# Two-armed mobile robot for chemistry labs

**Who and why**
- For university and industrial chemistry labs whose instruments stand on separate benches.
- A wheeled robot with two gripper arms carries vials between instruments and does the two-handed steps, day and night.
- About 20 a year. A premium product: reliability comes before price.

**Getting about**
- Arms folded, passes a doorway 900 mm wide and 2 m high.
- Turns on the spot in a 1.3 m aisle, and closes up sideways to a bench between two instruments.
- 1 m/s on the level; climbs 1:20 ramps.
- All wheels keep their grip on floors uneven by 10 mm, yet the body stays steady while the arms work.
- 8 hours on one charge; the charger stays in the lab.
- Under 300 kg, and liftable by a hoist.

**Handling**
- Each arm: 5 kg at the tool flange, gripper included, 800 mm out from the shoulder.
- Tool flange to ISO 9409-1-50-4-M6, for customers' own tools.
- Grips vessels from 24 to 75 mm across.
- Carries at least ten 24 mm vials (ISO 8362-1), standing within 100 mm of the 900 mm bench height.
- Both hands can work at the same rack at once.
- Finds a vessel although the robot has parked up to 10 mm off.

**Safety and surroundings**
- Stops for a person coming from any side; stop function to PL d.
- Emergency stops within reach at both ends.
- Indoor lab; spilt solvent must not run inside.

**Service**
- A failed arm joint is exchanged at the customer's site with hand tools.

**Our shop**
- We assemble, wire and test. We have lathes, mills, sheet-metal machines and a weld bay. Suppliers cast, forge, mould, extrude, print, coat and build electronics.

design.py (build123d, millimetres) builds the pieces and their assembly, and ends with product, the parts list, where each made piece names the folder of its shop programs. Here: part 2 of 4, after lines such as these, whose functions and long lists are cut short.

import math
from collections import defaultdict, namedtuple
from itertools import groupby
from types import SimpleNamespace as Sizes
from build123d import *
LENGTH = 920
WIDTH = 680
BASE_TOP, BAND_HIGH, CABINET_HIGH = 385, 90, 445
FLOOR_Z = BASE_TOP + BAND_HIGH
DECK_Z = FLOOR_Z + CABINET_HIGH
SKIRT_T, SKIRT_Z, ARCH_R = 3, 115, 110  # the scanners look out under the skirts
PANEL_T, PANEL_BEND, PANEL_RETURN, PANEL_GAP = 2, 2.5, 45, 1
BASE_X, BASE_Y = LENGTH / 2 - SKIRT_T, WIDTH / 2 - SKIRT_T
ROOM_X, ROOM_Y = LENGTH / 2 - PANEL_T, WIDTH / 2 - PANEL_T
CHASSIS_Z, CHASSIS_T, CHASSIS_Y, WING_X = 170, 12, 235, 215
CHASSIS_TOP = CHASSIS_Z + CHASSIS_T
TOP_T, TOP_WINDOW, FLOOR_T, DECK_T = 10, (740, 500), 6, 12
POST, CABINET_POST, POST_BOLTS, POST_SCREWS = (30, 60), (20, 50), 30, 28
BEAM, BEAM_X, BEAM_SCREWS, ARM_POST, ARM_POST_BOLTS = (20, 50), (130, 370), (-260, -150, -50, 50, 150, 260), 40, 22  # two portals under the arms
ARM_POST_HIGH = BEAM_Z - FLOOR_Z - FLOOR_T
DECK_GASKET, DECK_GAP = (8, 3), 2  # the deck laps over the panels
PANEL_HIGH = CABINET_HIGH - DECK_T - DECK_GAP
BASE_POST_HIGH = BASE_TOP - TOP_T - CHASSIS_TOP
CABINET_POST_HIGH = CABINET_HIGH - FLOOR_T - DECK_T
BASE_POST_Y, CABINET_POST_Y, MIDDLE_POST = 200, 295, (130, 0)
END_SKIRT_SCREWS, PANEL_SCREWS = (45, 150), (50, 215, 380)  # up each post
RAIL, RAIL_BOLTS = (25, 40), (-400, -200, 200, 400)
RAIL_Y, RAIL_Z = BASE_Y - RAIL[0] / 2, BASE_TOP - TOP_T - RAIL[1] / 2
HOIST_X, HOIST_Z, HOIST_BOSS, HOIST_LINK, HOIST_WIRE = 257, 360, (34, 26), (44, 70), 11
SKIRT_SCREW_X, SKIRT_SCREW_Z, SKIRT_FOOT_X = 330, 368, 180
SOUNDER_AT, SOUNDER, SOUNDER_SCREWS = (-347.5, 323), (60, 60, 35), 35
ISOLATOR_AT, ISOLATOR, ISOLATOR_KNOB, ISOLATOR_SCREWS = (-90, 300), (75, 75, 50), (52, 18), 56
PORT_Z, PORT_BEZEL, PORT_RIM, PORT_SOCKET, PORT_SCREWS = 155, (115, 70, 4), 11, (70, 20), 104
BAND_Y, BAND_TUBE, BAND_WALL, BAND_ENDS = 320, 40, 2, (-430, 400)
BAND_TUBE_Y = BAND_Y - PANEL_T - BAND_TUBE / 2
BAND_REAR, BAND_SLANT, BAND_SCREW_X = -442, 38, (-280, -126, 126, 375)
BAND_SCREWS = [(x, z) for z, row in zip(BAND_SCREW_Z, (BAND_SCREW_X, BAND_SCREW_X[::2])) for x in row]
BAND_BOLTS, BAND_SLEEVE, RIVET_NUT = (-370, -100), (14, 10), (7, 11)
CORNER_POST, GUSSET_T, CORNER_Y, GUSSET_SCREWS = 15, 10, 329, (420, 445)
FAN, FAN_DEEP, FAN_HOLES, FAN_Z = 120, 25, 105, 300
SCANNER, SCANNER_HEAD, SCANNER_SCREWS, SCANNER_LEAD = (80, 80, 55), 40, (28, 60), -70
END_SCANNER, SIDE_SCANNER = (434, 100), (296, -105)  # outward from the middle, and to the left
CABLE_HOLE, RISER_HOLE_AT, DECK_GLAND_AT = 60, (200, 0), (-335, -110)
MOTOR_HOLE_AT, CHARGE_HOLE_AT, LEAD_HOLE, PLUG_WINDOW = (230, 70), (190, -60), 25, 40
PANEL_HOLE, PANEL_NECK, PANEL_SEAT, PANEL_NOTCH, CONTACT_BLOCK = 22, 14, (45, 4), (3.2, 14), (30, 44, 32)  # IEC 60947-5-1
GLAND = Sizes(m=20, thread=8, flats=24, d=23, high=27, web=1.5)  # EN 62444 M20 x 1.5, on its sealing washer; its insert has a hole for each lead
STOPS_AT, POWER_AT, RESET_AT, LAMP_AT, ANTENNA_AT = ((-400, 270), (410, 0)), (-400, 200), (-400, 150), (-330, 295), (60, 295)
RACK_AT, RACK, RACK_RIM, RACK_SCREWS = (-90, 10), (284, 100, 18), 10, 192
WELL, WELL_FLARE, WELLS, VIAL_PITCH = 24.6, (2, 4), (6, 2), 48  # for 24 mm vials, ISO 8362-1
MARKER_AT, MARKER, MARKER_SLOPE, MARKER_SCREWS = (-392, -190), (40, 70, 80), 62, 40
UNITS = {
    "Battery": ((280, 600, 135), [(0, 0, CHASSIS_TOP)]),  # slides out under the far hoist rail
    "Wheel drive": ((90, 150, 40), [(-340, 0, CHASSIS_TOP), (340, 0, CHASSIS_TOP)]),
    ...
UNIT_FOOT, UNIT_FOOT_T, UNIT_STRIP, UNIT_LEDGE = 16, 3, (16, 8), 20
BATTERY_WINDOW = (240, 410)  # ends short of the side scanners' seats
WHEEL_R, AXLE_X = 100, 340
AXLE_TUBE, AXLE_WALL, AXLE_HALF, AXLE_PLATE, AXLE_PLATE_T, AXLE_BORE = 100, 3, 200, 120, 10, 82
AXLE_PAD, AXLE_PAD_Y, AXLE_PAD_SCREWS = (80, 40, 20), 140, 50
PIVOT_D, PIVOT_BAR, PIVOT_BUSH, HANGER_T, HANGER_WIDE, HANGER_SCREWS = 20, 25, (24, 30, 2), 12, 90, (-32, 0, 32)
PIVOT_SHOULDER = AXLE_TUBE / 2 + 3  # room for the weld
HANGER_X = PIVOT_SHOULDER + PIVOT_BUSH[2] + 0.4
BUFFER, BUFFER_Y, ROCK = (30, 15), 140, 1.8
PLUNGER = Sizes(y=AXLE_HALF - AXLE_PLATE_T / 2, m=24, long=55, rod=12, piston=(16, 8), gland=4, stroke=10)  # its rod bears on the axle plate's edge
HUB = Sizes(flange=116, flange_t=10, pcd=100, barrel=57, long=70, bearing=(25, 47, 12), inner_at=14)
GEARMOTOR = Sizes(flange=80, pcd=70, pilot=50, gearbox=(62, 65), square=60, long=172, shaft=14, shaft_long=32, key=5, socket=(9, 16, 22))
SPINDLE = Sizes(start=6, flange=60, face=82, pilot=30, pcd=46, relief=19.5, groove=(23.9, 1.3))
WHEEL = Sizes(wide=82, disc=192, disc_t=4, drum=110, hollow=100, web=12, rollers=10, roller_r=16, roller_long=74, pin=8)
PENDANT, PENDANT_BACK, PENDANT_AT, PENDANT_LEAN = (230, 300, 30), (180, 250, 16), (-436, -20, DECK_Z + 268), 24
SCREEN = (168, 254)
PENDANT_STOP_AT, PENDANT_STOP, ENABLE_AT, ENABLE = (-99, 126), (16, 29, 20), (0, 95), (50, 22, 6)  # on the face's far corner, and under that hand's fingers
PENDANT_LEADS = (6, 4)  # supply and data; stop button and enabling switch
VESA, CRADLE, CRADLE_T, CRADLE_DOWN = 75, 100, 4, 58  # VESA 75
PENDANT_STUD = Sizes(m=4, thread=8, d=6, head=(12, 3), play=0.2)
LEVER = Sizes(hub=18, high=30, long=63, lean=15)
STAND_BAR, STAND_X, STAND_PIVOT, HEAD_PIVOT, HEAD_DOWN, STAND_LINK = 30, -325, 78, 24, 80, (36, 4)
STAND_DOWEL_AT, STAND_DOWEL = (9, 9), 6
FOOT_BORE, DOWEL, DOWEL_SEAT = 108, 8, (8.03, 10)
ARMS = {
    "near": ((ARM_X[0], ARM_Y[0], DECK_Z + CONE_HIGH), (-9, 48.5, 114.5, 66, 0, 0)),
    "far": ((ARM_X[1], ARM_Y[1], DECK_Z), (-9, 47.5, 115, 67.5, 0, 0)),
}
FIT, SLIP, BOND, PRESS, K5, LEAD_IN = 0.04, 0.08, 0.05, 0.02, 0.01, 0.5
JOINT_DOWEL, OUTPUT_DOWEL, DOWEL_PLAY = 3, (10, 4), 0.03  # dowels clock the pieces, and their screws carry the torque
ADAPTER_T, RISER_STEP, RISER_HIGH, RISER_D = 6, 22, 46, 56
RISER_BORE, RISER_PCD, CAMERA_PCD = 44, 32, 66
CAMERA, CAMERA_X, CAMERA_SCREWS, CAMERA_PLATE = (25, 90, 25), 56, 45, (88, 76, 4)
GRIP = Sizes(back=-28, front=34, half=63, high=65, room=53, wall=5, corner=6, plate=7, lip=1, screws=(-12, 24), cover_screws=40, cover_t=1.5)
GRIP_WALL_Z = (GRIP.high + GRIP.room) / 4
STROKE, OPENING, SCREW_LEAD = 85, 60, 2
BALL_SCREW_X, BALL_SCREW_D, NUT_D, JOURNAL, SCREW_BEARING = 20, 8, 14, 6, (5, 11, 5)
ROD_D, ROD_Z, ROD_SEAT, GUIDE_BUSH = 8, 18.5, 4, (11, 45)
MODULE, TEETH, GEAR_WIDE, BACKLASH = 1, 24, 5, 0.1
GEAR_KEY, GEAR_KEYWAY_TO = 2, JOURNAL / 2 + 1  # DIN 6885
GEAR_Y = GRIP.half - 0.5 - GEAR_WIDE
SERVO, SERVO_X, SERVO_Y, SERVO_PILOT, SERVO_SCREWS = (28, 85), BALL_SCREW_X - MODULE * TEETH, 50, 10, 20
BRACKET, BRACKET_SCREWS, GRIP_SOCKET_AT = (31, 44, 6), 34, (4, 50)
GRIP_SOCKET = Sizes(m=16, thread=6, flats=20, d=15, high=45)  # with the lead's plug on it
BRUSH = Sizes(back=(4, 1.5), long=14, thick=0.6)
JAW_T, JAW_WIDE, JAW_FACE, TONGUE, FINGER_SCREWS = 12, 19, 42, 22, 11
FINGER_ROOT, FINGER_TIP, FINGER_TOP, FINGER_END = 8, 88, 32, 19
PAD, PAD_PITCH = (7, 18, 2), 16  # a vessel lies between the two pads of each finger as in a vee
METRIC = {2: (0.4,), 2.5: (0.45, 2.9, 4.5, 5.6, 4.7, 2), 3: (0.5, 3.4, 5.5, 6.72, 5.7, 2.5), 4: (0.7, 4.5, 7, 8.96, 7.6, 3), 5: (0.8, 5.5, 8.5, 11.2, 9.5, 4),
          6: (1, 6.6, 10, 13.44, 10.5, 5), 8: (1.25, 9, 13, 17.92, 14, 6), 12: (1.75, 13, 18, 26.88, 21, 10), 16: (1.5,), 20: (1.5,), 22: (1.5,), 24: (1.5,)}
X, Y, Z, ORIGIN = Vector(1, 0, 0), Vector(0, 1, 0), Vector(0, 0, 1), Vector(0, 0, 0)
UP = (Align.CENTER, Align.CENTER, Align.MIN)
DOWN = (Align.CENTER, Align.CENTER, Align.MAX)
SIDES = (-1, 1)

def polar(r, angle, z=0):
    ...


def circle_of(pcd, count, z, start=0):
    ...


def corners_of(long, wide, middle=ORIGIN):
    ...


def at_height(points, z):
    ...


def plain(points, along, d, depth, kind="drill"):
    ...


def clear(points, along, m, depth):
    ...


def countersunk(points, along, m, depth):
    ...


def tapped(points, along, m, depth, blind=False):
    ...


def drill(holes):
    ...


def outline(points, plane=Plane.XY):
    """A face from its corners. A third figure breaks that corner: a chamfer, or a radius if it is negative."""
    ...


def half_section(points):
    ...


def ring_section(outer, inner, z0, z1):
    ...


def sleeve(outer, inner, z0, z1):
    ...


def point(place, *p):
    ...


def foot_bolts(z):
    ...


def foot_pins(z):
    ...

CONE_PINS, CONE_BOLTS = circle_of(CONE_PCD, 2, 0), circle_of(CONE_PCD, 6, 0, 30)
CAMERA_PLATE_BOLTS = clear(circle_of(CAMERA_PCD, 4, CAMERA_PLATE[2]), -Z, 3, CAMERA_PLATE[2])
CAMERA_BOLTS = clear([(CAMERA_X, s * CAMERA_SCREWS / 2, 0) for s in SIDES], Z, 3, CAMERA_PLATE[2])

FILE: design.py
CAMERA_THREADS = tapped([(0, s * CAMERA_SCREWS / 2, 0) for s in SIDES], Z, 3, 8)


def make_camera_plate():
    long, wide, thick = CAMERA_PLATE
    with BuildPart() as plate:
        with BuildSketch():
            add(outline([(0, -wide / 2), (long, -wide / 2, -12), (long, wide / 2, -12), (0, wide / 2)]))
            Circle(wide / 2)
            Circle(RISER_D / 2 + 0.6, mode=Mode.SUBTRACT)
        extrude(amount=thick)
        drill(CAMERA_PLATE_BOLTS + CAMERA_BOLTS)
    return plate.part


def make_camera():
    deep, wide, high = CAMERA
    with BuildPart() as camera:
        with BuildSketch(Plane.YZ):
            with Locations((0, high / 2)):
                RectangleRounded(wide, high, 10)
        extrude(amount=deep / 2, both=True)
        drill(plain([(deep / 2, y, high / 2) for y in (-30, -12, 18, 32)], -X, 9, 1) + CAMERA_THREADS)  # lenses and threads
    return camera.part


GRIP_SECTION = [(GRIP.front, -GRIP.high / 2), (GRIP.front, GRIP.high / 2), (GRIP.back, GRIP.high / 2, GRIP.corner), (GRIP.back, -GRIP.high / 2, GRIP.corner)]
COVER_SPOTS = [(a * GRIP.cover_screws, b * GRIP_WALL_Z) for a in SIDES for b in SIDES]
BRACKET_BOLTS = countersunk([(GRIP.back, -SERVO_Y - BRACKET[2] / 2, s * BRACKET_SCREWS / 2) for s in SIDES], X, 3, GRIP.wall)
GRIP_HOLES = ([h for s in SIDES for h in tapped([(x, s * GRIP.half, b * GRIP_WALL_Z) for x in GRIP.screws for b in SIDES], Y * -s, 3, 7, True)]
              + tapped([(GRIP.front, y, z) for y, z in COVER_SPOTS], -X, 3, 8, True)
              + tapped(circle_of(RISER_PCD, 4, -GRIP.high / 2, 45), Z, 4, (GRIP.high - GRIP.room) / 2) + BRACKET_BOLTS
              + tapped([(*GRIP_SOCKET_AT, -GRIP.high / 2)], Z, GRIP_SOCKET.m, (GRIP.high - GRIP.room) / 2))


def make_gripper_housing():
    with BuildPart() as housing:
        extrude(outline(GRIP_SECTION, Plane.XZ), GRIP.half, both=True)
        with Locations((GRIP.back + GRIP.wall, 0, 0)):
            Box(GRIP.high, 2 * GRIP.half, GRIP.room, align=(Align.MIN, Align.CENTER, Align.CENTER), mode=Mode.SUBTRACT)
        drill(GRIP_HOLES)
    return housing.part


END_PLATE_SEATS = (plain([(BALL_SCREW_X, 0, 0)], -Z, SCREW_BEARING[1], SCREW_BEARING[2] + 0.1, "seat") + plain([(BALL_SCREW_X, 0, 0)], -Z, 8.5, SCREW_BEARING[2] + 0.6, "seat")
                   + plain([(BALL_SCREW_X, s * ROD_Z, 0) for s in SIDES], -Z, ROD_D, ROD_SEAT, "seat"))
END_PLATE_BOLTS = countersunk([(x, s * GRIP_WALL_Z, -GRIP.plate) for x in GRIP.screws for s in SIDES], Z, 3, GRIP.plate)


def make_gripper_end_plate():
    with BuildPart() as plate:
        extrude(outline([(x, math.copysign(abs(z) + GRIP.lip, z), *rest) for x, z, *rest in GRIP_SECTION]), -GRIP.plate)
        drill(END_PLATE_SEATS + END_PLATE_BOLTS)
    return plate.part


COVER_BOLTS = clear(at_height(COVER_SPOTS, GRIP.cover_t), -Z, 3, GRIP.cover_t)


def make_gripper_cover():
    with BuildPart() as cover:
        with BuildSketch():
            RectangleRounded(2 * (GRIP.half + GRIP.plate), GRIP.high + 2 * GRIP.lip, 2)
            RectangleRounded(STROKE + 2 * (PAD[2] + JAW_T) + 4, TONGUE + 1, 1, mode=Mode.SUBTRACT)
        extrude(amount=GRIP.cover_t)
        drill(COVER_BOLTS)
    return cover.part


def make_strip_brush():
    """Two rows of bristles close the cover's slot, and part round the jaws."""
    long = 2 * GRIP.half - 1
    with BuildPart() as brush:
        with BuildSketch():
            Rectangle(long, 2 * BRUSH.long)
            Rectangle(long - 8, 0.3, mode=Mode.SUBTRACT)
            with GridLocations(OPENING + 2 * PAD[2] + JAW_T, 0, 2, 1):
                Rectangle(JAW_T, TONGUE + 0.2, mode=Mode.SUBTRACT)
        extrude(amount=-BRUSH.thick)
        with GridLocations(0, 2 * BRUSH.long + BRUSH.back[0], 1, 2):
            Box(long, *BRUSH.back, align=DOWN)
    return brush.part


SERVO_BOLTS = countersunk([(0, s * SERVO_SCREWS / 2, BRACKET[2]) for s in SIDES], -Z, 3, BRACKET[2])
BRACKET_FOOT = GRIP.back + GRIP.wall - SERVO_X
BRACKET_HOLES = (plain([Z * BRACKET[2]], -Z, SERVO_PILOT, BRACKET[2], "ream") + SERVO_BOLTS
                 + tapped([(BRACKET_FOOT, s * BRACKET_SCREWS / 2, BRACKET[2] / 2) for s in SIDES], X, 3, 7, True))
SERVO_THREADS = tapped([(0, s * SERVO_SCREWS / 2, 0) for s in SIDES], -Z, 3, 6)


def make_servo_bracket():
    with BuildPart() as bracket:
        with Locations((BRACKET_FOOT, 0, 0)):
            Box(*BRACKET, align=(Align.MIN, Align.CENTER, Align.MIN))
        chamfer(bracket.edges().filter_by(Axis.Z), 1)
        drill(BRACKET_HOLES)
    return bracket.part


def make_gripper_servo():
    with BuildPart() as servo:
        revolve(half_section([(0, -SERVO[1]), (SERVO[0] / 2, -SERVO[1], 1), (SERVO[0] / 2, 0), (SERVO_PILOT / 2 - PRESS, 0), (SERVO_PILOT / 2 - PRESS, 2),
                              (JOURNAL / 2 + 0.05, 2), (JOURNAL / 2 + 0.05, -20), (0, -20)]), Axis.Z)
        drill(SERVO_THREADS)
    return servo.part


def gear_key(z):
    with Locations((0, 0, z)):
        Box(GEAR_KEYWAY_TO - 0.2, GEAR_KEY - PRESS, GEAR_WIDE, align=(Align.MIN, Align.CENTER, Align.MIN))


def make_gripper_servo_shaft():
    with BuildPart() as shaft:
        revolve(ring_section(JOURNAL - FIT, 0, -19.9, GEAR_Y + GEAR_WIDE - SERVO_Y), Axis.Z)
        gear_key(GEAR_Y - SERVO_Y)
    return shaft.part


def make_gripper_gear():
    pitch = MODULE * TEETH / 2
    base, root, tip = pitch * math.cos(math.radians(20)), pitch - 1.25 * MODULE, pitch + MODULE

    def flank(r, side):
        unrolled = [math.tan(a) - a for a in (math.acos(base / max(r, base)), math.radians(20))]
        return polar(r, side * math.degrees((math.pi * MODULE / 2 - BACKLASH) / (2 * pitch) + unrolled[1] - unrolled[0]))

    with BuildSketch() as tooth:
        with BuildLine():
            for side in SIDES:
                Line(flank(root - 0.2, side), flank(base, side))
                ThreePointArc(flank(base, side), flank(pitch, side), flank(tip, side))
            Line(flank(root - 0.2, -1), flank(root - 0.2, 1))
            ThreePointArc(flank(tip, -1), (tip, 0), flank(tip, 1))
        make_face()
    with BuildPart() as gear:
        with BuildSketch():
            Circle(root)
            with PolarLocations(0, TEETH):
                add(tooth.sketch)
            Circle(JOURNAL / 2, mode=Mode.SUBTRACT)
            Rectangle(GEAR_KEYWAY_TO, GEAR_KEY, align=(Align.MIN, Align.CENTER), mode=Mode.SUBTRACT)
        extrude(amount=GEAR_WIDE)
    return gear.part


def make_ball_screw():
    with BuildPart() as screw:
        Cylinder(BALL_SCREW_D / 2, 2 * GEAR_Y)
        Cylinder((JOURNAL - FIT) / 2, 2 * GRIP.half)
        gear_key(GEAR_Y)
        Cylinder((SCREW_BEARING[0] + K5 / 2) / 2, 2 * (GRIP.half + SCREW_BEARING[2]))
    return screw.part


CARRIER_HOLES = (plain([Z * JAW_T], -Z, NUT_D, JAW_T, "ream") + plain([(0, ROD_Z, JAW_T)], -Z, GUIDE_BUSH[0], JAW_T, "ream")
                 + plain([(0, -ROD_Z, JAW_T)], -Z, GUIDE_BUSH[0] + 0.8, JAW_T)  # the other jaw's bush passes through
                 + tapped([(JAW_FACE - BALL_SCREW_X, s * FINGER_SCREWS / 2, JAW_T / 2) for s in SIDES], -X, 4, 10, True))


def make_jaw_carrier():
    side, top, face = JAW_WIDE / 2, GRIP.room / 2 - 0.5, JAW_FACE - BALL_SCREW_X
    half = [(face, TONGUE / 2), (side, TONGUE / 2, -3.5), (side, top, 1), (-side, top, 1)]
    with BuildPart() as carrier:
        extrude(outline(half + [(x, -y, *rest) for x, y, *rest in half[::-1]]), JAW_T)
        drill(CARRIER_HOLES)
    return carrier.part


JAW_BUSH_PROFILE = [(ROD_D / 2, -GUIDE_BUSH[1], 0.3), ((GUIDE_BUSH[0] - FIT) / 2, -GUIDE_BUSH[1], 0.3), ((GUIDE_BUSH[0] - FIT) / 2, 0, 0.3), (ROD_D / 2, 0, 0.3)]


def make_jaw_bush():
    with BuildPart() as bush:
        revolve(half_section(JAW_BUSH_PROFILE), Axis.Z)
    return bush.part


FINGER_BOLTS = clear([(JAW_FACE + FINGER_ROOT, s * FINGER_SCREWS / 2, JAW_T / 2) for s in SIDES], -X, 4, FINGER_ROOT)


def make_finger():
    root = JAW_FACE + FINGER_ROOT
    with BuildPart() as finger:
        extrude(outline([(JAW_FACE, -TONGUE), (root, -TONGUE / 2), (root, FINGER_TOP - FINGER_END, -3.5), (FINGER_TIP, FINGER_TOP - FINGER_END, -2),
                         (FINGER_TIP, FINGER_TOP, -2), (JAW_FACE, FINGER_TOP, 2)]), JAW_T)
        drill(FINGER_BOLTS)
    return finger.part


def make_finger_pad():
    with BuildPart() as pad:
        with BuildSketch():
            RectangleRounded(*PAD[:2], 1)
        extrude(amount=PAD[2])
    return pad.part


# ================================================================ running gear
AXLE_TUBE_HOLES = (plain([(-AXLE_TUBE / 2, 0, 0)], X, PIVOT_BAR, AXLE_TUBE)
                   + plain([(-AXLE_TUBE / 2, s * MOTOR_HOLE_AT[1], 0) for s in SIDES], X, PLUG_WINDOW, AXLE_WALL))


def make_axle_tube():
    with BuildPart() as tube:
        with BuildSketch(Plane.XZ):
            RectangleRounded(AXLE_TUBE, AXLE_TUBE, 2 * AXLE_WALL)
            RectangleRounded(AXLE_TUBE - 2 * AXLE_WALL, AXLE_TUBE - 2 * AXLE_WALL, AXLE_WALL, mode=Mode.SUBTRACT)
        extrude(amount=AXLE_HALF - AXLE_PLATE_T, both=True)
        drill(AXLE_TUBE_HOLES)
    return tube.part


AXLE_PLATE_HOLES = tapped(circle_of(HUB.pcd, 4, AXLE_PLATE_T, 45), -Z, 8, AXLE_PLATE_T)


def make_axle_plate():
    with BuildPart() as plate:
        with BuildSketch():
            RectangleRounded(AXLE_PLATE, AXLE_PLATE, 10)
            Circle(AXLE_BORE / 2, mode=Mode.SUBTRACT)
        extrude(amount=AXLE_PLATE_T)
        drill(AXLE_PLATE_HOLES)
    return plate.part


AXLE_PAD_HOLES = tapped([(s * AXLE_PAD_SCREWS / 2, 0, AXLE_PAD[2]) for s in SIDES], -Z, 8, AXLE_PAD[2])


def make_axle_pad():
    with BuildPart() as pad:
        Box(*AXLE_PAD, align=UP)
        drill(AXLE_PAD_HOLES)
    return pad.part


PIVOT_END = [(PIVOT_BAR / 2, PIVOT_SHOULDER), ((PIVOT_D - FIT) / 2, PIVOT_SHOULDER), ((PIVOT_D - FIT) / 2, HANGER_X + HANGER_T, 1), (0, HANGER_X + HANGER_T)]
PIVOT_PROFILE = [(r, -z, *rest) for r, z, *rest in PIVOT_END[::-1]] + PIVOT_END


def make_axle_pivot():
    with BuildPart() as pin:
        revolve(half_section(PIVOT_PROFILE), Axis.Z)
    return pin.part


HANGER_HIGH = CHASSIS_Z - WHEEL_R
HANGER_HOLES = plain([Z * HANGER_T], -Z, PIVOT_BUSH[0], HANGER_T, "ream") + tapped([(x, HANGER_HIGH, HANGER_T / 2) for x in HANGER_SCREWS], -Y, 6, 15, True)


def make_axle_hanger():
    with BuildPart() as hanger:
        extrude(outline([(-24, -26, -16), (24, -26, -16), (HANGER_WIDE / 2, HANGER_HIGH), (-HANGER_WIDE / 2, HANGER_HIGH)]), HANGER_T)
        drill(HANGER_HOLES)
    return hanger.part


def make_pivot_bush():
    with BuildPart() as bush:
        revolve(ring_section(PIVOT_BUSH[0] + 2 * PRESS, PIVOT_D + FIT, 0, HANGER_T), Axis.Z)
        revolve(ring_section(PIVOT_BUSH[1], PIVOT_D + FIT, -PIVOT_BUSH[2], 0), Axis.Z)
    return bush.part


def make_axle_buffer():
    with BuildPart() as buffer:
        Cylinder(BUFFER[0] / 2, BUFFER[1], align=DOWN)
        Cylinder(4, CHASSIS_T, align=UP)
    return buffer.part


def make_axle_spring():
    """Two of these hold the rear axle level up to 195 N m; an uneven floor puts more on it before a wheel lifts."""
    p, top = PLUNGER, PLUNGER.gland + PLUNGER.piston[1] + PLUNGER.stroke
    with BuildPart() as cylinder:
        revolve(half_section([(p.rod / 2, 0), (p.m / 2, 0, 1), (p.m / 2, p.long, 1), (0, p.long), (0, top), (p.piston[0] / 2, top),
                              (p.piston[0] / 2, p.gland), (p.rod / 2, p.gland)]), Axis.Z)
    return cylinder.part


def make_axle_spring_rod():
    p, rod, piston = PLUNGER, (PLUNGER.rod - SLIP) / 2, (PLUNGER.piston[0] - SLIP) / 2
    with BuildPart() as plunger:
        revolve(half_section([(0, -p.stroke), (rod, -p.stroke, -4), (rod, p.gland), (piston, p.gland), (piston, p.gland + p.piston[1]), (0, p.gland + p.piston[1])]), Axis.Z)
    return plunger.part


HUB_SEAT = HUB.bearing[1] - PRESS  # N7
HUB_PROFILE = [(GEARMOTOR.pilot / 2, 0, LEAD_IN), (HUB.flange / 2, 0), (HUB.flange / 2, HUB.flange_t, 1), (HUB.barrel / 2, HUB.flange_t, -1), (HUB.barrel / 2, HUB.long, 1),
               (HUB_SEAT / 2, HUB.long, LEAD_IN), (HUB_SEAT / 2, HUB.long - HUB.bearing[2]), (21, HUB.long - HUB.bearing[2]),
               (21, HUB.inner_at + HUB.bearing[2]), (HUB_SEAT / 2, HUB.inner_at + HUB.bearing[2]), (HUB_SEAT / 2, 4, LEAD_IN), (GEARMOTOR.pilot / 2, 4)]
HUB_BOLTS = clear(circle_of(HUB.pcd, 4, HUB.flange_t, 45), -Z, 8, HUB.flange_t)
GEARMOTOR_BOLTS = clear(circle_of(GEARMOTOR.pcd, 4, HUB.flange_t), -Z, 5, HUB.flange_t)
GEARMOTOR_THREADS = tapped(circle_of(GEARMOTOR.pcd, 4, 0), -Z, 5, 12)


def make_wheel_bearing_housing():
    with BuildPart() as housing:
        revolve(half_section(HUB_PROFILE), Axis.Z)
        drill(HUB_BOLTS + GEARMOTOR_BOLTS)
    return housing.part


SPINDLE_PROFILE = [(GEARMOTOR.shaft / 2, SPINDLE.start, LEAD_IN), ((HUB.bearing[0] + K5) / 2, SPINDLE.start, 1), ((HUB.bearing[0] + K5) / 2, HUB.long),
                   (SPINDLE.pilot / 2, HUB.long), (SPINDLE.pilot / 2, HUB.long + 2), (SPINDLE.flange / 2, HUB.long + 2), (SPINDLE.flange / 2, SPINDLE.face, LEAD_IN),
                   ((SPINDLE.pilot - FIT) / 2, SPINDLE.face), ((SPINDLE.pilot - FIT) / 2, SPINDLE.face + 4, LEAD_IN), (SPINDLE.relief / 2, SPINDLE.face + 4),
                   (SPINDLE.relief / 2, GEARMOTOR.shaft_long + 2), (GEARMOTOR.shaft / 2, GEARMOTOR.shaft_long + 2)]
SPINDLE_HOLES = tapped(circle_of(SPINDLE.pcd, 5, SPINDLE.face), -Z, 6, SPINDLE.face - HUB.long - 2)
KEYWAY_TO = GEARMOTOR.shaft / 2 + 2.3  # DIN 6885


def make_wheel_shaft():
    with BuildPart() as shaft:
        revolve(half_section(SPINDLE_PROFILE), Axis.Z)
        revolve(ring_section(SPINDLE.pilot, SPINDLE.groove[0], HUB.inner_at - SPINDLE.groove[1], HUB.inner_at), Axis.Z, mode=Mode.SUBTRACT)  # DIN 471
        Box(KEYWAY_TO, GEARMOTOR.key, SPINDLE.face, align=(Align.MIN, Align.CENTER, Align.MIN), mode=Mode.SUBTRACT)
        drill(SPINDLE_HOLES)
    return shaft.part


def make_circlip():
    with BuildPart() as clip:
        revolve(ring_section(SPINDLE.pilot, SPINDLE.groove[0], -1.2, 0), Axis.Z)
        Box(SPINDLE.pilot, 3, 4, align=(Align.MIN, Align.CENTER, Align.CENTER), mode=Mode.SUBTRACT)
    return clip.part


def make_wheel_motor():
    g = GEARMOTOR
    with BuildPart() as motor:
        revolve(half_section([(0, -g.gearbox[1]), (g.gearbox[0] / 2, -g.gearbox[1]), (g.gearbox[0] / 2, -12), (g.flange / 2, -12), (g.flange / 2, 0),
                              ((g.pilot - FIT) / 2, 0), ((g.pilot - FIT) / 2, 3), (g.shaft / 2 + 0.05, 3), (g.shaft / 2 + 0.05, -20), (0, -20)]), Axis.Z)
        with BuildSketch(Plane.XY.offset(-g.long)):
            RectangleRounded(g.square, g.square, 9)
        extrude(amount=g.long - g.gearbox[1])
        with Locations((g.square / 2, 0, MOTOR_HOLE_AT[1] - AXLE_HALF)):  # its socket faces the axle's window
            Box(*g.socket, align=(Align.MIN, Align.CENTER, Align.CENTER))
        drill(GEARMOTOR_THREADS)
    return motor.part


def make_wheel_motor_shaft():
    g = GEARMOTOR
    with BuildPart() as shaft:
        revolve(half_section([(0, -19.9), ((g.shaft + PRESS) / 2, -19.9), ((g.shaft + PRESS) / 2, g.shaft_long, LEAD_IN), (0, g.shaft_long)]), Axis.Z)
        with Locations((0, 0, SPINDLE.start + 2)):  # key
            Box(KEYWAY_TO - 0.3, g.key - PRESS, 22, align=(Align.MIN, Align.CENTER, Align.MIN))
    return shaft.part


WHEEL_BOLTS = clear(circle_of(SPINDLE.pcd, 5, WHEEL.web / 2), -Z, 6, WHEEL.web)


def roller_places(hand):
    return [Rot(0, 0, 360 * k / WHEEL.rollers) * Pos(WHEEL_R - WHEEL.roller_r, 0, 0) * Rot(45 * hand, 0, 0) for k in range(WHEEL.rollers)]


def mecanum_hub(hand):
    w = WHEEL
    half = [(SPINDLE.pilot / 2, w.web / 2, 1), (w.hollow / 2, w.web / 2), (w.hollow / 2, w.wide / 2, 3), (w.disc / 2, w.wide / 2, 2),
            (w.disc / 2, w.wide / 2 - w.disc_t), (w.drum / 2, w.wide / 2 - w.disc_t)]
    with BuildPart() as hub:
        revolve(half_section(half + [(r, -z, *rest) for r, z, *rest in half[::-1]]), Axis.Z)
        with Locations(*roller_places(hand)):
            Cylinder(w.pin / 2, (w.wide - 2 * w.disc_t) * math.sqrt(2))
        drill(WHEEL_BOLTS)
    return hub.part


def make_mecanum_roller():
    end = WHEEL.roller_long / 2
    tip = math.sqrt(WHEEL_R ** 2 - end ** 2 / 2) - WHEEL_R + WHEEL.roller_r
    with BuildPart() as roller:
        with BuildSketch(Plane.XZ):
            with BuildLine():
                ThreePointArc((tip, -end), (WHEEL.roller_r, 0), (tip, end))
                Polyline((tip, end), (WHEEL.pin / 2, end), (WHEEL.pin / 2, -end), (tip, -end))
            make_face()
        revolve(axis=Axis.Z)
    return roller.part


# ================================================================ frame
BASE_POSTS = corners_of(2 * BASE_X - POST[0], 2 * BASE_POST_Y)
CABINET_POSTS = corners_of(2 * ROOM_X - CABINET_POST[0], 2 * CABINET_POST_Y)
ARM_POSTS = [Vector(x, s * BAND_TUBE_Y) for x in BEAM_X for s in SIDES]
ARM_POST_SPOTS = [p + X * s * ARM_POST_BOLTS / 2 for p in ARM_POSTS for s in SIDES]
SCANNER_PLACES = [Rot(0, 0, 90 * k) * Pos(*(SIDE_SCANNER if k % 2 else END_SCANNER)) for k in range(4)]
BAND_BOLT_SPOTS = [(x, s * BAND_TUBE_Y) for x in BAND_BOLTS for s in SIDES]
CORNER_POST_X = (CORNER_POST - LENGTH) / 2 + PANEL_T


def post_bolts(posts, z):
    return [Vector(p.X, p.Y + s * POST_BOLTS / 2, z) for p in posts for s in SIDES]


def unit_feet(name, middle=ORIGIN):
    long, wide, _ = UNITS[name][0]
    return corners_of(long + UNIT_FOOT, wide - UNIT_FOOT, middle)


def unit_threads(level, thick):
    return tapped([p for name, (_, spots) in UNITS.items() for x, y, z in spots if z == level for p in unit_feet(name, (x, y, thick))], -Z, 5, thick)


def unit_windows(name):
    """The plate is open under a large unit."""
    (long, wide, _), spots = UNITS[name]
    with BuildSketch() as windows:
        with Locations(*at_height(spots, 0)):
            RectangleRounded(long - 2 * UNIT_LEDGE, wide - 2 * UNIT_LEDGE, UNIT_LEDGE)
    return windows.sketch


LEAD_SPOTS = [*corners_of(2 * MOTOR_HOLE_AT[0], 2 * MOTOR_HOLE_AT[1]), CHARGE_HOLE_AT, *(point(place, Y * SCANNER_LEAD) for place in SCANNER_PLACES)]
CHASSIS_POST_BOLTS = clear(post_bolts(BASE_POSTS, 0), Z, 8, CHASSIS_T)
CHASSIS_PAD_BOLTS = clear(corners_of(AXLE_PAD_SCREWS, 2 * AXLE_PAD_Y, (AXLE_X, 0, CHASSIS_T)), -Z, 8, CHASSIS_T)
CHASSIS_HANGER_BOLTS = countersunk([(s * (HANGER_X + HANGER_T / 2) - AXLE_X, y, CHASSIS_T) for s in SIDES for y in HANGER_SCREWS], -Z, 6, CHASSIS_T)
CHASSIS_SCANNER_BOLTS = countersunk([point(place, p) for place in SCANNER_PLACES for p in corners_of(*SCANNER_SCREWS, Z * CHASSIS_T)], -Z, 5, CHASSIS_T)
CHASSIS_HOLES = (CHASSIS_POST_BOLTS + CHASSIS_PAD_BOLTS + CHASSIS_HANGER_BOLTS + CHASSIS_SCANNER_BOLTS + unit_threads(CHASSIS_TOP, CHASSIS_T)
                 + tapped([(-AXLE_X, s * BUFFER_Y, CHASSIS_T) for s in SIDES], -Z, 8, CHASSIS_T)
                 + tapped([(-AXLE_X, s * PLUNGER.y, CHASSIS_T) for s in SIDES], -Z, PLUNGER.m, CHASSIS_T)
                 + [h for s in SIDES for h in tapped([(a * SKIRT_FOOT_X, s * BASE_Y, CHASSIS_T / 2) for a in SIDES], Y * -s, 5, 11, True)])

def make_chassis_plate():
    quarter = [(BASE_X, CHASSIS_Y, -3), (WING_X, CHASSIS_Y, -12), (WING_X, BASE_Y, -3)]
    half = quarter + [(-x, y, r) for x, y, r in quarter[::-1]]
    with BuildPart() as plate:
        with BuildSketch():
            add(outline(half + [(-x, -y, r) for x, y, r in half]))
            RectangleRounded(*BATTERY_WINDOW, UNIT_LEDGE, mode=Mode.SUBTRACT)
            with Locations(*LEAD_SPOTS):
                Circle(LEAD_HOLE / 2, mode=Mode.SUBTRACT)
        extrude(amount=CHASSIS_T)
        drill(CHASSIS_HOLES)
    return plate.part


def post_holes(bar, high, screws):
    return (tapped(post_bolts([ORIGIN], 0), Z, 8, 20, True) + tapped(post_bolts([ORIGIN], high), -Z, 8, 20, True)
            + tapped([(bar[0] / 2, y, z) for y, z in screws], -X, 5, 12, True))


BASE_POST_HOLES = post_holes(POST, BASE_POST_HIGH, [(0, z) for z in END_SKIRT_SCREWS])
CABINET_POST_HOLES = post_holes(CABINET_POST, CABINET_POST_HIGH, [(s * POST_SCREWS / 2, z) for s in SIDES for z in PANEL_SCREWS])
ARM_POST_HOLES = tapped(circle_of(ARM_POST_BOLTS, 2, 0), Z, 8, 20, True) + tapped(circle_of(ARM_POST_BOLTS, 2, ARM_POST_HIGH, 90), -Z, 8, 21, True)
BEAM_BOLTS = [a * BAND_TUBE_Y + b * ARM_POST_BOLTS / 2 for a in SIDES for b in SIDES]
BEAM_HOLES = clear([(0, y, BEAM[1] / 2) for y in BEAM_BOLTS], -Z, 8, BEAM[1]) + tapped([(0, y, BEAM[1] / 2) for y in BEAM_SCREWS], -Z, 8, 16, True)


def make_base_post():
    with BuildPart() as post:
        Box(*POST, BASE_POST_HIGH, align=UP)
        drill(BASE_POST_HOLES)
    return post.part


def make_cabinet_post():
    with BuildPart() as post:
        Box(*CABINET_POST, CABINET_POST_HIGH, align=UP)
        drill(CABINET_POST_HOLES)
    return post.part


def make_arm_post():
    with BuildPart() as post:
        Box(ARM_POST, ARM_POST, ARM_POST_HIGH, align=UP)
        drill(ARM_POST_HOLES)
    return post.part


def make_deck_beam():
    with BuildPart() as beam:
        Box(BEAM[0], 2 * BAND_TUBE_Y + ARM_POST, BEAM[1])
        drill(BEAM_HOLES)
    return beam.part


TOP_BOLTS = countersunk(post_bolts(BASE_POSTS, TOP_T), -Z, 8, TOP_T)
TOP_RAIL_BOLTS = countersunk([(x, s * RAIL_Y, TOP_T) for x in RAIL_BOLTS for s in SIDES], -Z, 8, TOP_T)
TOP_POST_BOLTS = clear(ARM_POST_SPOTS, Z, 8, TOP_T)
TOP_HOLES = TOP_BOLTS + TOP_RAIL_BOLTS + TOP_POST_BOLTS + tapped(at_height(BAND_BOLT_SPOTS, TOP_T), -Z, 8, TOP_T)


def make_top_plate():
    with BuildPart() as plate:
        with BuildSketch():
            RectangleRounded(2 * BASE_X - 1, 2 * BASE_Y - 1, 3)
            RectangleRounded(*TOP_WINDOW, 40, mode=Mode.SUBTRACT)
        extrude(amount=TOP_T)
        drill(TOP_HOLES)
    return plate.part


RAIL_HOLES = (tapped([(x, 0, RAIL[1] / 2) for x in RAIL_BOLTS], -Z, 8, 18, True)
              + tapped([(s * HOIST_X, -RAIL[0] / 2, HOIST_Z - RAIL_Z) for s in SIDES], Y, 12, RAIL[0])
              + tapped([(s * SKIRT_SCREW_X, -RAIL[0] / 2, SKIRT_SCREW_Z - RAIL_Z) for s in SIDES], Y, 5, 11, True))


def make_hoist_rail():
    with BuildPart() as rail:
        Box(2 * BASE_X - 2, *RAIL)
        drill(RAIL_HOLES)
    return rail.part


def make_hoist_swivel():
    d, high = HOIST_BOSS
    with BuildPart() as swivel:
        revolve(half_section([(0, -RAIL[0]), (6, -RAIL[0]), (6, 0), (d / 2, 0), (d / 2, high, -6), (0, high)]), Axis.Z)
        add(make_hoist_link(), mode=Mode.SUBTRACT)
    return swivel.part


def make_hoist_link():
    wide, long = HOIST_LINK
    with BuildSketch(Plane((0, -long / 2, HOIST_BOSS[1] / 2))) as oval:
        SlotOverall(long, wide, rotation=90)
    path = oval.sketch.wire()
    with BuildPart() as link:
        with BuildSketch(Plane(path @ 0, z_dir=path % 0)):
            Circle(HOIST_WIRE / 2)
        sweep(path=path)
    return link.part


SKIRT_BOLTS = clear([(s * x, z, SKIRT_T) for x, z in ((SKIRT_SCREW_X, SKIRT_SCREW_Z), (SKIRT_FOOT_X, CHASSIS_Z + CHASSIS_T / 2)) for s in SIDES], -Z, 6, SKIRT_T)
SOUNDER_BOLTS = clear([(SOUNDER_AT[0] + s * SOUNDER_SCREWS / 2, SOUNDER_AT[1], SKIRT_T) for s in SIDES], -Z, 5, SKIRT_T)
BEZEL_BOLTS = clear([(s * PORT_SCREWS / 2, 0, PORT_BEZEL[2]) for s in SIDES], -Z, 5, PORT_BEZEL[2])


def make_far_skirt():
    with BuildPart() as skirt:
        with BuildSketch():
            with Locations((0, SKIRT_Z)):
                Rectangle(LENGTH, BASE_TOP - SKIRT_Z, align=(Align.CENTER, Align.MIN))
            with GridLocations(2 * AXLE_X, 0, 2, 1):  # wheel arches
                SlotCenterToCenter(2 * WHEEL_R, 2 * ARCH_R, rotation=90, mode=Mode.SUBTRACT)
        extrude(amount=SKIRT_T)
        drill(SKIRT_BOLTS + clear([(s * HOIST_X, HOIST_Z, 0) for s in SIDES], Z, 12, SKIRT_T))
    return skirt.part


def make_near_skirt():
    with BuildPart() as skirt:
        add(make_far_skirt())
        with BuildSketch():
            with Locations((0, PORT_Z)):
                RectangleRounded(PORT_SOCKET[0] + 1, PORT_SOCKET[1] + 1, 2)
        extrude(amount=SKIRT_T, mode=Mode.SUBTRACT)
        drill(SOUNDER_BOLTS + clear([(s * PORT_SCREWS / 2, PORT_Z, 0) for s in SIDES], Z, 5, SKIRT_T))
    return skirt.part


END_SKIRT_BOLTS = clear([(s * BASE_POST_Y, CHASSIS_TOP + z, SKIRT_T) for s in SIDES for z in END_SKIRT_SCREWS], -Z, 6, SKIRT_T)
ISOLATOR_BOLTS = clear(corners_of(ISOLATOR_SCREWS, ISOLATOR_SCREWS, (*ISOLATOR_AT, SKIRT_T)), -Z, 5, SKIRT_T)


def make_end_skirt():
    with BuildPart() as skirt:
        with BuildSketch():
            with Locations((0, SKIRT_Z)):
                Rectangle(2 * BASE_Y - 1, BASE_TOP - SKIRT_Z, align=(Align.CENTER, Align.MIN))
            with Locations((END_SCANNER[1], 0)):  # the scanner stands out through this notch
                RectangleRounded(SCANNER[1] + 4, 2 * CHASSIS_Z + 4, 3, mode=Mode.SUBTRACT)
        extrude(amount=SKIRT_T)
        drill(END_SKIRT_BOLTS)
    return skirt.part


def make_rear_skirt():
    with BuildPart() as skirt:
        add(make_end_skirt())
        drill(ISOLATOR_BOLTS + plain([ISOLATOR_AT], Z, ISOLATOR_KNOB[0] + 1, SKIRT_T))
    return skirt.part


def make_port_bezel():
    wide, high, thick = PORT_BEZEL
    with BuildPart() as bezel:
        with BuildSketch():
            RectangleRounded(wide, high, 3)
            RectangleRounded(wide - 2 * PORT_RIM, high - 2 * PORT_RIM, 3, mode=Mode.SUBTRACT)
        extrude(amount=thick)
        drill(BEZEL_BOLTS)
    return bezel.part


PORT_THREADS = tapped([(s * PORT_SCREWS / 2, 0, 0) for s in SIDES], -Z, 5, 8)
SOUNDER_THREADS = tapped([(s * SOUNDER_SCREWS / 2, 0, 0) for s in SIDES], -Z, 5, 11)
ISOLATOR_THREADS = tapped(corners_of(ISOLATOR_SCREWS, ISOLATOR_SCREWS), -Z, 5, 11)


def make_charging_socket():
    with BuildPart() as socket:
        Box(PORT_BEZEL[0], PORT_SOCKET[1] + 6, 8, align=DOWN)
        with BuildSketch(Plane.XY.offset(SKIRT_T)):
            RectangleRounded(*PORT_SOCKET, 2)
        extrude(amount=-33)
        drill(PORT_THREADS + plain([(x, 0, SKIRT_T) for x in (-20, 0, 20)], -Z, 10, 15))
    return socket.part


def make_sounder():
    middle = 10 - SOUNDER[1] / 2
    with BuildPart() as sounder:
        with Locations((0, middle, 0)):
            Box(*SOUNDER, align=DOWN)
        fillet(sounder.edges().filter_by(Axis.Z), 4)
        drill(SOUNDER_THREADS + plain([(0, middle, -SOUNDER[2])], Z, 30, 10))
    return sounder.part


def make_main_switch():
    d, high = ISOLATOR_KNOB
    with BuildPart() as switch:
        Box(*ISOLATOR, align=DOWN)
        fillet(switch.edges().filter_by(Axis.Z), 6)
        Cylinder(d / 2, 2 * SKIRT_T, align=UP)
        with BuildSketch():
            SlotOverall(d - 2, 12, rotation=90)
        extrude(amount=high)
        drill(ISOLATOR_THREADS + plain([(-d / 2, d / 4, 12)], X, 7, d))  # for a padlock
    return switch.part


BAND_TUBE_HOLES = (plain([(x, 0, BAND_HIGH / 2) for x in (*BAND_BOLTS, *(p.X for p in ARM_POST_SPOTS if p.Y > 0))], -Z, BAND_SLEEVE[0] + 0.5, BAND_HIGH)
                   + plain([(x, BAND_TUBE / 2, z - BAND_HIGH / 2) for x, z in BAND_SCREWS], -Y, RIVET_NUT[0], BAND_TUBE))
CROSS_HALF = BAND_TUBE_Y - BAND_TUBE / 2


def band_section(x):
    with BuildSketch(Plane.YZ.offset(x)) as section:
        RectangleRounded(BAND_TUBE, BAND_HIGH, 2 * BAND_WALL)
        RectangleRounded(BAND_TUBE - 2 * BAND_WALL, BAND_HIGH - 2 * BAND_WALL, BAND_WALL, mode=Mode.SUBTRACT)
    return section.sketch


def make_band_side_tube():
    with BuildPart() as tube:
        extrude(band_section(BAND_ENDS[0]), BAND_ENDS[1] - BAND_ENDS[0])
        drill(BAND_TUBE_HOLES)
    return tube.part


def make_band_cross_tube():
    with BuildPart() as tube:
        extrude(band_section(-CROSS_HALF), 2 * CROSS_HALF)
    return tube.part


def make_band_sleeve():
    """Carries a bolt's clamping force through the hollow tube."""
    return sleeve(*BAND_SLEEVE, 0, BAND_HIGH)


def make_band_cover():
    with BuildPart() as cover:
        extrude(outline([(BAND_REAR, 0.5), (BAND_ENDS[1] + BAND_SLANT, 0.5), (BAND_ENDS[1], BAND_HIGH - 0.5), (BAND_REAR, BAND_HIGH - 0.5)]), PANEL_T)
        drill(clear(at_height(BAND_SCREWS, 0), Z, 6, PANEL_T))
    return cover.part


CORNER_POST_HOLES = tapped([ORIGIN], -Z, 5, 13, True)
GUSSET_HOLES = tapped([(x - BAND_ENDS[1], 0, GUSSET_T / 2) for x in GUSSET_SCREWS], -Y, 5, 13, True)


def make_band_corner_post():
    with BuildPart() as post:
        Box(CORNER_POST, CORNER_POST, BAND_HIGH - 1, align=DOWN)
        drill(CORNER_POST_HOLES)
    return post.part


def make_band_gusset():
    long = ROOM_X - BAND_ENDS[1]
    with BuildPart() as gusset:
        extrude(outline([(0, 0, -1), (BAND_SLANT, 1 - BAND_HIGH, -2), (long, 1 - BAND_HIGH, -2), (long, 0)]), GUSSET_T)
        drill(GUSSET_HOLES)
    return gusset.part


FLOOR_POST_BOLTS = clear(post_bolts(CABINET_POSTS, 0), Z, 8, FLOOR_T)
FLOOR_BAND_BOLTS = clear(at_height(BAND_BOLT_SPOTS, FLOOR_T), -Z, 8, FLOOR_T)
FLOOR_TRIM_BOLTS = countersunk([(x, s * CORNER_Y, FLOOR_T) for x in (CORNER_POST_X, *GUSSET_SCREWS) for s in SIDES], -Z, 5, FLOOR_T)
FLOOR_HOLES = FLOOR_POST_BOLTS + FLOOR_BAND_BOLTS + FLOOR_TRIM_BOLTS + clear(ARM_POST_SPOTS, Z, 8, FLOOR_T) + unit_threads(FLOOR_Z + FLOOR_T, FLOOR_T)


def make_cabinet_floor():
    with BuildPart() as floor:
        with BuildSketch():
            RectangleRounded(2 * ROOM_X - 1, 2 * ROOM_Y - 1, 3)
            add(unit_windows("Arm controller"), mode=Mode.SUBTRACT)
            with Locations(RISER_HOLE_AT):
                SlotOverall(2.5 * CABLE_HOLE, CABLE_HOLE, rotation=90, mode=Mode.SUBTRACT)
        extrude(amount=FLOOR_T)
        drill(FLOOR_HOLES)
    return floor.part


NEAR_FOOT, FAR_FOOT = (Vector(*ARMS[arm][0][:2]) for arm in ("near", "far"))
STAND_AT = Vector(STAND_X, PENDANT_AT[1])
RACK_SPOTS = [Vector(s * RACK_SCREWS / 2, 0) for s in SIDES]
MARKER_SPOTS = [Vector(-MARKER[0] * 0.6, s * MARKER_SCREWS / 2) for s in SIDES]
PANEL_SPOTS = [*STOPS_AT, POWER_AT, RESET_AT, LAMP_AT, ANTENNA_AT]
DECK_POST_BOLTS = countersunk(post_bolts(CABINET_POSTS, DECK_T) + [(x, y, DECK_T) for x in BEAM_X for y in BEAM_SCREWS], -Z, 8, DECK_T)
DECK_BEAM_BOLTS = countersunk([(x, y, DECK_T) for x in BEAM_X for y in BEAM_BOLTS], -Z, 8, DECK_T)
DECK_UNDER_BOLTS = clear([NEAR_FOOT + p for p in CONE_BOLTS] + [STAND_AT], Z, 8, DECK_T)
DECK_PINS = [NEAR_FOOT + p for p in CONE_PINS]
DECK_HOLES = (DECK_POST_BOLTS + DECK_BEAM_BOLTS + DECK_UNDER_BOLTS + tapped([FAR_FOOT + p for p in foot_bolts(DECK_T)], -Z, 8, DECK_T)
              + plain(at_height(DECK_PINS + [FAR_FOOT + p for p in foot_pins(0)], DECK_T), -Z, DOWEL - PRESS, DECK_T, "ream")
              + plain(at_height([STAND_AT + STAND_DOWEL_AT], DECK_T), -Z, STAND_DOWEL - PRESS, DECK_T, "ream") + tapped([(*DECK_GLAND_AT, DECK_T)], -Z, GLAND.m, DECK_T)
              + tapped(at_height([p + RACK_AT for p in RACK_SPOTS] + [p + MARKER_AT for p in MARKER_SPOTS], DECK_T), -Z, 5, 7.2, True))


def deck_blank():
    with BuildSketch() as blank:
        RectangleRounded(LENGTH, WIDTH, PANEL_BEND + PANEL_T)
        with Locations(NEAR_FOOT, FAR_FOOT):
            Circle(CABLE_HOLE / 2, mode=Mode.SUBTRACT)
        with Locations(*PANEL_SPOTS):
            Circle(PANEL_HOLE / 2 + 0.2, mode=Mode.SUBTRACT)
    return blank.sketch


def make_deck():
    with BuildPart() as deck:
        extrude(deck_blank(), DECK_T)
        with BuildSketch():  # notches that keep the buttons from turning
            with Locations(*PANEL_SPOTS):
                RectangleRounded(*PANEL_NOTCH, 1.5, align=(Align.CENTER, Align.MIN))
        extrude(amount=DECK_T, mode=Mode.SUBTRACT)
        drill(DECK_HOLES + plain(PANEL_SPOTS, Z, PANEL_SEAT[0], DECK_T - PANEL_SEAT[1]))
    return deck.part


def make_deck_gasket():
    wide, thick = DECK_GASKET
    with BuildPart() as gasket:
        with BuildSketch():
            RectangleRounded(LENGTH, WIDTH, PANEL_BEND + PANEL_T)
            Rectangle(LENGTH - 2 * wide, WIDTH - 2 * wide, mode=Mode.SUBTRACT)
            with Locations(*CABINET_POSTS):
                Rectangle(*CABINET_POST, mode=Mode.SUBTRACT)
        extrude(amount=-thick)
    return gasket.part


PANEL_SCREW_IN = WIDTH / 2 - CABINET_POST_Y - POST_SCREWS / 2
SIDE_PANEL_BOLTS = [h for s in SIDES for h in clear([(s * LENGTH / 2, FLOOR_T + z, PANEL_SCREW_IN) for z in PANEL_SCREWS], X * -s, 6, PANEL_T)]


def make_side_panel():
    outer, inner, r = LENGTH / 2, ROOM_X, PANEL_BEND + PANEL_T
    with BuildPart() as panel:
        extrude(outline([(-outer, PANEL_RETURN), (-outer, 0, -r), (outer, 0, -r), (outer, PANEL_RETURN), (inner, PANEL_RETURN), (inner, PANEL_T, -PANEL_BEND),
                         (-inner, PANEL_T, -PANEL_BEND), (-inner, PANEL_RETURN)], Plane.XZ), PANEL_HIGH, dir=Y)
        drill(SIDE_PANEL_BOLTS)
    return panel.part


END_PANEL_BOLTS = clear([(s * (CABINET_POST_Y - POST_SCREWS / 2), FLOOR_T + z, PANEL_T) for s in SIDES for z in PANEL_SCREWS], -Z, 6, PANEL_T)
FAN_BOLTS = clear(corners_of(FAN_HOLES, FAN_HOLES, (0, FAN_Z, PANEL_T)), -Z, 5, PANEL_T)
FAN_THREADS = tapped(corners_of(FAN_HOLES, FAN_HOLES), -Z, 5, FAN_DEEP)


def make_end_panel():
    with BuildPart() as panel:
        with BuildSketch():
            Rectangle(WIDTH - 2 * (PANEL_RETURN + PANEL_GAP), PANEL_HIGH, align=(Align.CENTER, Align.MIN))
            for rise in range(-48, 49, 8):  # fan grille
                with Locations((0, FAN_Z + rise)):
                    SlotOverall(2 * round(math.sqrt((FAN / 2 - 4) ** 2 - rise ** 2)), 4.5, mode=Mode.SUBTRACT)
        extrude(amount=PANEL_T)
        drill(END_PANEL_BOLTS + FAN_BOLTS)
    return panel.part


# ================================================================ on the deck
PENDANT_PLACE = Pos(PENDANT_AT) * Rot(0, 90 + PENDANT_LEAN, 0)  # x runs down its face, z out of its back
PENDANT_THICK = PENDANT[2] + PENDANT_BACK[2]
HEAD_PLACE = PENDANT_PLACE * Pos(HEAD_DOWN, 0, PENDANT_THICK + CRADLE_T)
STAND_PIVOTS = (STAND_AT + Z * (DECK_Z + STAND_PIVOT), point(HEAD_PLACE, 0, 0, HEAD_PIVOT))
STAND_SPAN = STAND_PIVOTS[1] - STAND_PIVOTS[0]
PENDANT_THREADS = tapped(corners_of(VESA, VESA, (CRADLE_DOWN, 0, PENDANT_THICK)), -Z, 4, 10)
HEAD_SPOTS = [Vector(0, s * STAND_BAR / 4) for s in SIDES]
CRADLE_HEAD_BOLTS = countersunk([p + X * (HEAD_DOWN - CRADLE_DOWN) for p in HEAD_SPOTS], Z, 4, CRADLE_T)
STAND_POST_HOLES = (tapped([ORIGIN], Z, 8, 18, True) + clear([(0, -STAND_BAR / 2, STAND_PIVOT)], Y, 8, STAND_BAR)
                    + plain([STAND_DOWEL_AT], Z, STAND_DOWEL + DOWEL_PLAY, 7, "blind ream"))
STAND_HEAD_HOLES = tapped(HEAD_SPOTS, Z, 4, 10, True) + clear([(0, -STAND_BAR / 2, HEAD_PIVOT)], Y, 8, STAND_BAR)


def make_pendant():
    high, wide, thick = PENDANT
    with BuildPart() as pendant:
        with BuildSketch():
            RectangleRounded(high, wide, 14)
        extrude(amount=thick)
        fillet(pendant.edges().filter_by(Plane.XY), 4)
        with BuildSketch(Plane((20, 0, thick))):
            RectangleRounded(*PENDANT_BACK[:2], 16)
        extrude(amount=PENDANT_BACK[2])
        fillet(pendant.edges().group_by(Axis.Z)[-1], 6)
        with BuildSketch():  # screen
            RectangleRounded(SCREEN[0] + 3, SCREEN[1] + 3, 3)
        extrude(amount=1.5, mode=Mode.SUBTRACT)
        drill(PENDANT_THREADS + plain([PENDANT_STOP_AT], Z, PENDANT_STOP[0], PENDANT_STOP[2]))
    return pendant.part


def make_pendant_stop_button():
    neck, head, high = PENDANT_STOP
    with BuildPart() as button:
        revolve(half_section([(0, -high), (neck / 2, -high), (neck / 2, 0), (neck / 2 + 3, 0), (neck / 2 + 3, high / 2), (head / 2, high / 2), (head / 2, high, -5), (0, high)]), Axis.Z)
    return button.part


def make_enabling_switch():
    with BuildPart() as switch:
        with BuildSketch():
            RectangleRounded(*ENABLE[:2], 6)
        extrude(amount=ENABLE[2])
        fillet(switch.edges().group_by(Axis.Z)[-1], 2)
    return switch.part


def make_pendant_screen():
    with BuildPart() as screen:
        with BuildSketch(Plane.XY.offset(0.5)):
            RectangleRounded(*SCREEN, 2)
        extrude(amount=1)
    return screen.part


def make_pendant_stud():
    p, neck = PENDANT_STUD, CRADLE_T + PENDANT_STUD.play
    with BuildPart() as stud:
        revolve(half_section([(0, -p.thread), (p.m / 2, -p.thread, 0.4), (p.m / 2, 0), (p.d / 2, 0), (p.d / 2, neck), (p.head[0] / 2, neck, 0.8),
                              (p.head[0] / 2, neck + p.head[1], 0.4), (0, neck + p.head[1])]), Axis.Z)
        with BuildSketch(Plane.XY.offset(neck + p.head[1])):
            RegularPolygon(1.5, 6, major_radius=False)
        extrude(amount=-2, mode=Mode.SUBTRACT)
    return stud.part


def make_pendant_cradle():
    """The pendant's four studs slide down two slots, and it lifts out of them into the hand."""
    slot = PENDANT_STUD.d + 2 * PENDANT_STUD.play
    with BuildPart() as cradle:
        with BuildSketch():
            RectangleRounded(CRADLE, CRADLE, 4)
            with Locations(*[((VESA + PENDANT_STUD.d) / 2 - CRADLE, s * VESA / 2) for s in SIDES]):
                SlotOverall(2 * CRADLE, slot, mode=Mode.SUBTRACT)
            with Locations(*[(-CRADLE / 2, s * VESA / 2) for s in SIDES]):  # lead-ins
                RegularPolygon(slot, 4, mode=Mode.SUBTRACT)
        extrude(amount=CRADLE_T)
        drill(CRADLE_HEAD_BOLTS)
    return cradle.part


LEVER_THREAD = tapped([ORIGIN], Z, 8, 14)


def make_clamping_lever():
    with BuildPart() as lever:
        revolve(half_section([(0, 0), (LEVER.hub / 2 - 2, 0), (LEVER.hub / 2 - 2, 6), (LEVER.hub / 2, 6), (LEVER.hub / 2, LEVER.high, -3), (0, LEVER.high)]), Axis.Z)
        extrude(outline([(0, LEVER.high - 13), (LEVER.long, LEVER.high + 6, -3), (LEVER.long, LEVER.high + 14, -2), (0, LEVER.high - 4)], Plane.XZ), 5, both=True)
        drill(LEVER_THREAD)
    return lever.part


def make_stand_post():
    with BuildPart() as post:
        Box(STAND_BAR, STAND_BAR, STAND_PIVOT + STAND_BAR / 2, align=UP)
        drill(STAND_POST_HOLES)
    return post.part


def make_stand_head():
    with BuildPart() as head:
        Box(STAND_BAR, STAND_BAR, HEAD_PIVOT + STAND_BAR / 2, align=UP)
        drill(STAND_HEAD_HOLES)
    return head.part


def make_stand_link():
    with BuildPart() as link:
        with BuildSketch():
            SlotCenterToCenter(STAND_SPAN.length, STAND_LINK[0])
            with GridLocations(STAND_SPAN.length, 0, 2, 1):
                Circle(METRIC[8][1] / 2, mode=Mode.SUBTRACT)
        extrude(amount=STAND_LINK[1])
    return link.part


RACK_BOLTS = clear(at_height(RACK_SPOTS, RACK_RIM), -Z, 5, RACK_RIM)
MARKER_BOLTS = clear(at_height(MARKER_SPOTS, PANEL_T), -Z, 5, PANEL_T)


def make_sample_rack():
    """Two rows of flared wells in a tray that catches a spill. A hand takes each row from its own side, where no vial stands under the gripper's body."""
    r, wall, floor, high, (flare, deep) = WELL / 2, 2, 3, RACK[2], WELL_FLARE
    with BuildPart() as well:
        revolve(half_section([(r, floor), (r + wall, floor), (r + wall, high - deep), (r + wall + flare, high), (r + flare, high), (r, high - deep)]), Axis.Z)
    with BuildPart() as rack:
        with BuildSketch():
            RectangleRounded(*RACK[:2], 8)
        extrude(amount=RACK_RIM)
        with BuildSketch(Plane.XY.offset(floor)):
            RectangleRounded(RACK[0] - 2 * floor, RACK[1] - 2 * floor, 8 - floor)
            with Locations(*RACK_SPOTS):
                Circle(6, mode=Mode.SUBTRACT)
        extrude(amount=RACK_RIM, mode=Mode.SUBTRACT)
        with GridLocations(VIAL_PITCH, VIAL_PITCH, *WELLS):
            add(well.part)
        drill(RACK_BOLTS)
    return rack.part


def make_marker_stand():
    """A slanted face for the cameras' calibration marker."""
    foot, wide, face = MARKER
    tip, knee = polar(face, MARKER_SLOPE), -PANEL_T * math.tan(math.radians(MARKER_SLOPE / 2))
    lip = tip + polar(PANEL_T, MARKER_SLOPE + 90)
    with BuildPart() as stand:
        extrude(outline([(-foot, 0), (0, 0, -PANEL_BEND - PANEL_T), (tip.X, tip.Y), (lip.X, lip.Y), (knee, PANEL_T, -PANEL_BEND), (-foot, PANEL_T)], Plane.XZ),
                wide / 2, both=True)
        drill(MARKER_BOLTS)
    return stand.part


# ================================================================ bought units
def unit_bolts(name):
    return clear(unit_feet(name, Z * UNIT_FOOT_T), -Z, 5, UNIT_FOOT_T)


def cased_unit(name):
    """A case with two feet and a row of keyed sockets on top."""
    long, wide, high = UNITS[name][0]
    with BuildPart() as case:
        Box(long, wide, high, align=UP)
        fillet(case.edges().filter_by(Axis.Y).group_by(Axis.Z)[-1], 4)
        Box(long + 2 * UNIT_FOOT, wide, UNIT_FOOT_T, align=UP)
        with Locations((0, 0, high)):
            Box(UNIT_STRIP[0], wide - 10, UNIT_STRIP[1], align=UP)
        drill(unit_bolts(name))
    return case.part


SCANNER_THREADS = tapped(corners_of(*SCANNER_SCREWS), -Z, 5, 10)


def make_safety_scanner():
    low = -SCANNER[2] - SCANNER_HEAD
    with BuildPart() as scanner:
        Box(*SCANNER, align=DOWN)
        fillet(scanner.edges().filter_by(Axis.Z), 5)
        revolve(half_section([(0, low), (SCANNER[0] / 2, low, 2), (SCANNER[0] / 2 - 5, -SCANNER[2]), (0, -SCANNER[2])]), Axis.Z)
        drill(SCANNER_THREADS)
    return scanner.part


def make_fan():
    with BuildPart() as fan:
        with BuildSketch():
            RectangleRounded(FAN, FAN, 6)
            Circle(FAN / 2 - 3, mode=Mode.SUBTRACT)
            Circle(FAN / 6)
            with PolarLocations(FAN / 3 - 2, 7):
                Rectangle(FAN / 3 + 2, 2, rotation=15)
        extrude(amount=-FAN_DEEP)
        drill(FAN_THREADS)
    return fan.part


def panel_fitting(head, bore=0):
    """A fitting with a threaded neck through the deck; head is its outline above."""
    with BuildPart() as fitting:
        revolve(half_section([(bore / 2, -PANEL_NECK), (PANEL_HOLE / 2, -PANEL_NECK), (PANEL_HOLE / 2, 0), *head, (bore / 2, head[-1][1])]), Axis.Z)
        Box(PANEL_NOTCH[0] - 0.2, PANEL_NOTCH[1] - 1.5, PANEL_SEAT[1] - 1, align=(Align.CENTER, Align.MIN, Align.MAX))
    return fitting.part


def make_stop_button():
    return panel_fitting([(15, 0), (15, 12, 1), (10, 12), (10, 20), (20, 20), (20, 33, -8)])


def make_push_button():
    return panel_fitting([(15, 0), (15, 11, 1), (12, 11), (12, 10)])


def make_signal_lamp():
    return panel_fitting([(22, 0), (22, 12), (20, 12), (20, 33, -15)])


COLLAR_THREAD = tapped([ORIGIN], Z, PANEL_HOLE, PANEL_NECK - PANEL_SEAT[1] + 1)


def make_contact_block():
    """Its collar locks the button in the deck."""
    collar = COLLAR_THREAD[0].depth
    with BuildPart() as block:
        Cylinder(CONTACT_BLOCK[0] / 2 - 0.5, collar, align=UP)
        with Locations((0, 0, collar)):
            Box(*CONTACT_BLOCK, align=UP)
        drill(COLLAR_THREAD)
    return block.part


def make_antenna():
    return panel_fitting([(27, 0), (25, 16, -8)])


GLAND_LEADS = [(Y * s * (sum(PENDANT_LEADS) + GLAND.web - d) / 2, d) for s, d in zip(SIDES, PENDANT_LEADS)]


def cable_entry(e, leads):
    """A hexagon on a thread, under a round body that grips each lead in a hole of its own."""
    with BuildPart() as entry:
        with BuildSketch():
            RegularPolygon(e.flats / 2, 6, major_radius=False)
        extrude(amount=7)
        revolve(half_section([(0, -e.thread), (e.m / 2, -e.thread), (e.m / 2, 0), (e.d / 2, 0), (e.d / 2, e.high, -3), (0, e.high)]), Axis.Z)
        for spot, d in leads:
            with Locations(spot):
                Cylinder(d / 2 + 0.2, 2 * e.high, mode=Mode.SUBTRACT)
    return entry.part


def grommet(hole, bore, long):
    with BuildPart() as bush:
        revolve(half_section([(bore / 2, -long), (hole / 2 + 0.3, -long, 0.8), (hole / 2 + 0.3, 0), (hole / 2 + 2, 0), (hole / 2 + 2, 2, 1), (bore / 2, 2)]), Axis.Z)
    return bush.part


def nut(m, flats, high):
    with BuildPart() as hexagon:
        with BuildSketch():
            RegularPolygon(flats / 2, 6, major_radius=False)
            Circle(m / 2, mode=Mode.SUBTRACT)
        extrude(amount=high)
    return hexagon.part
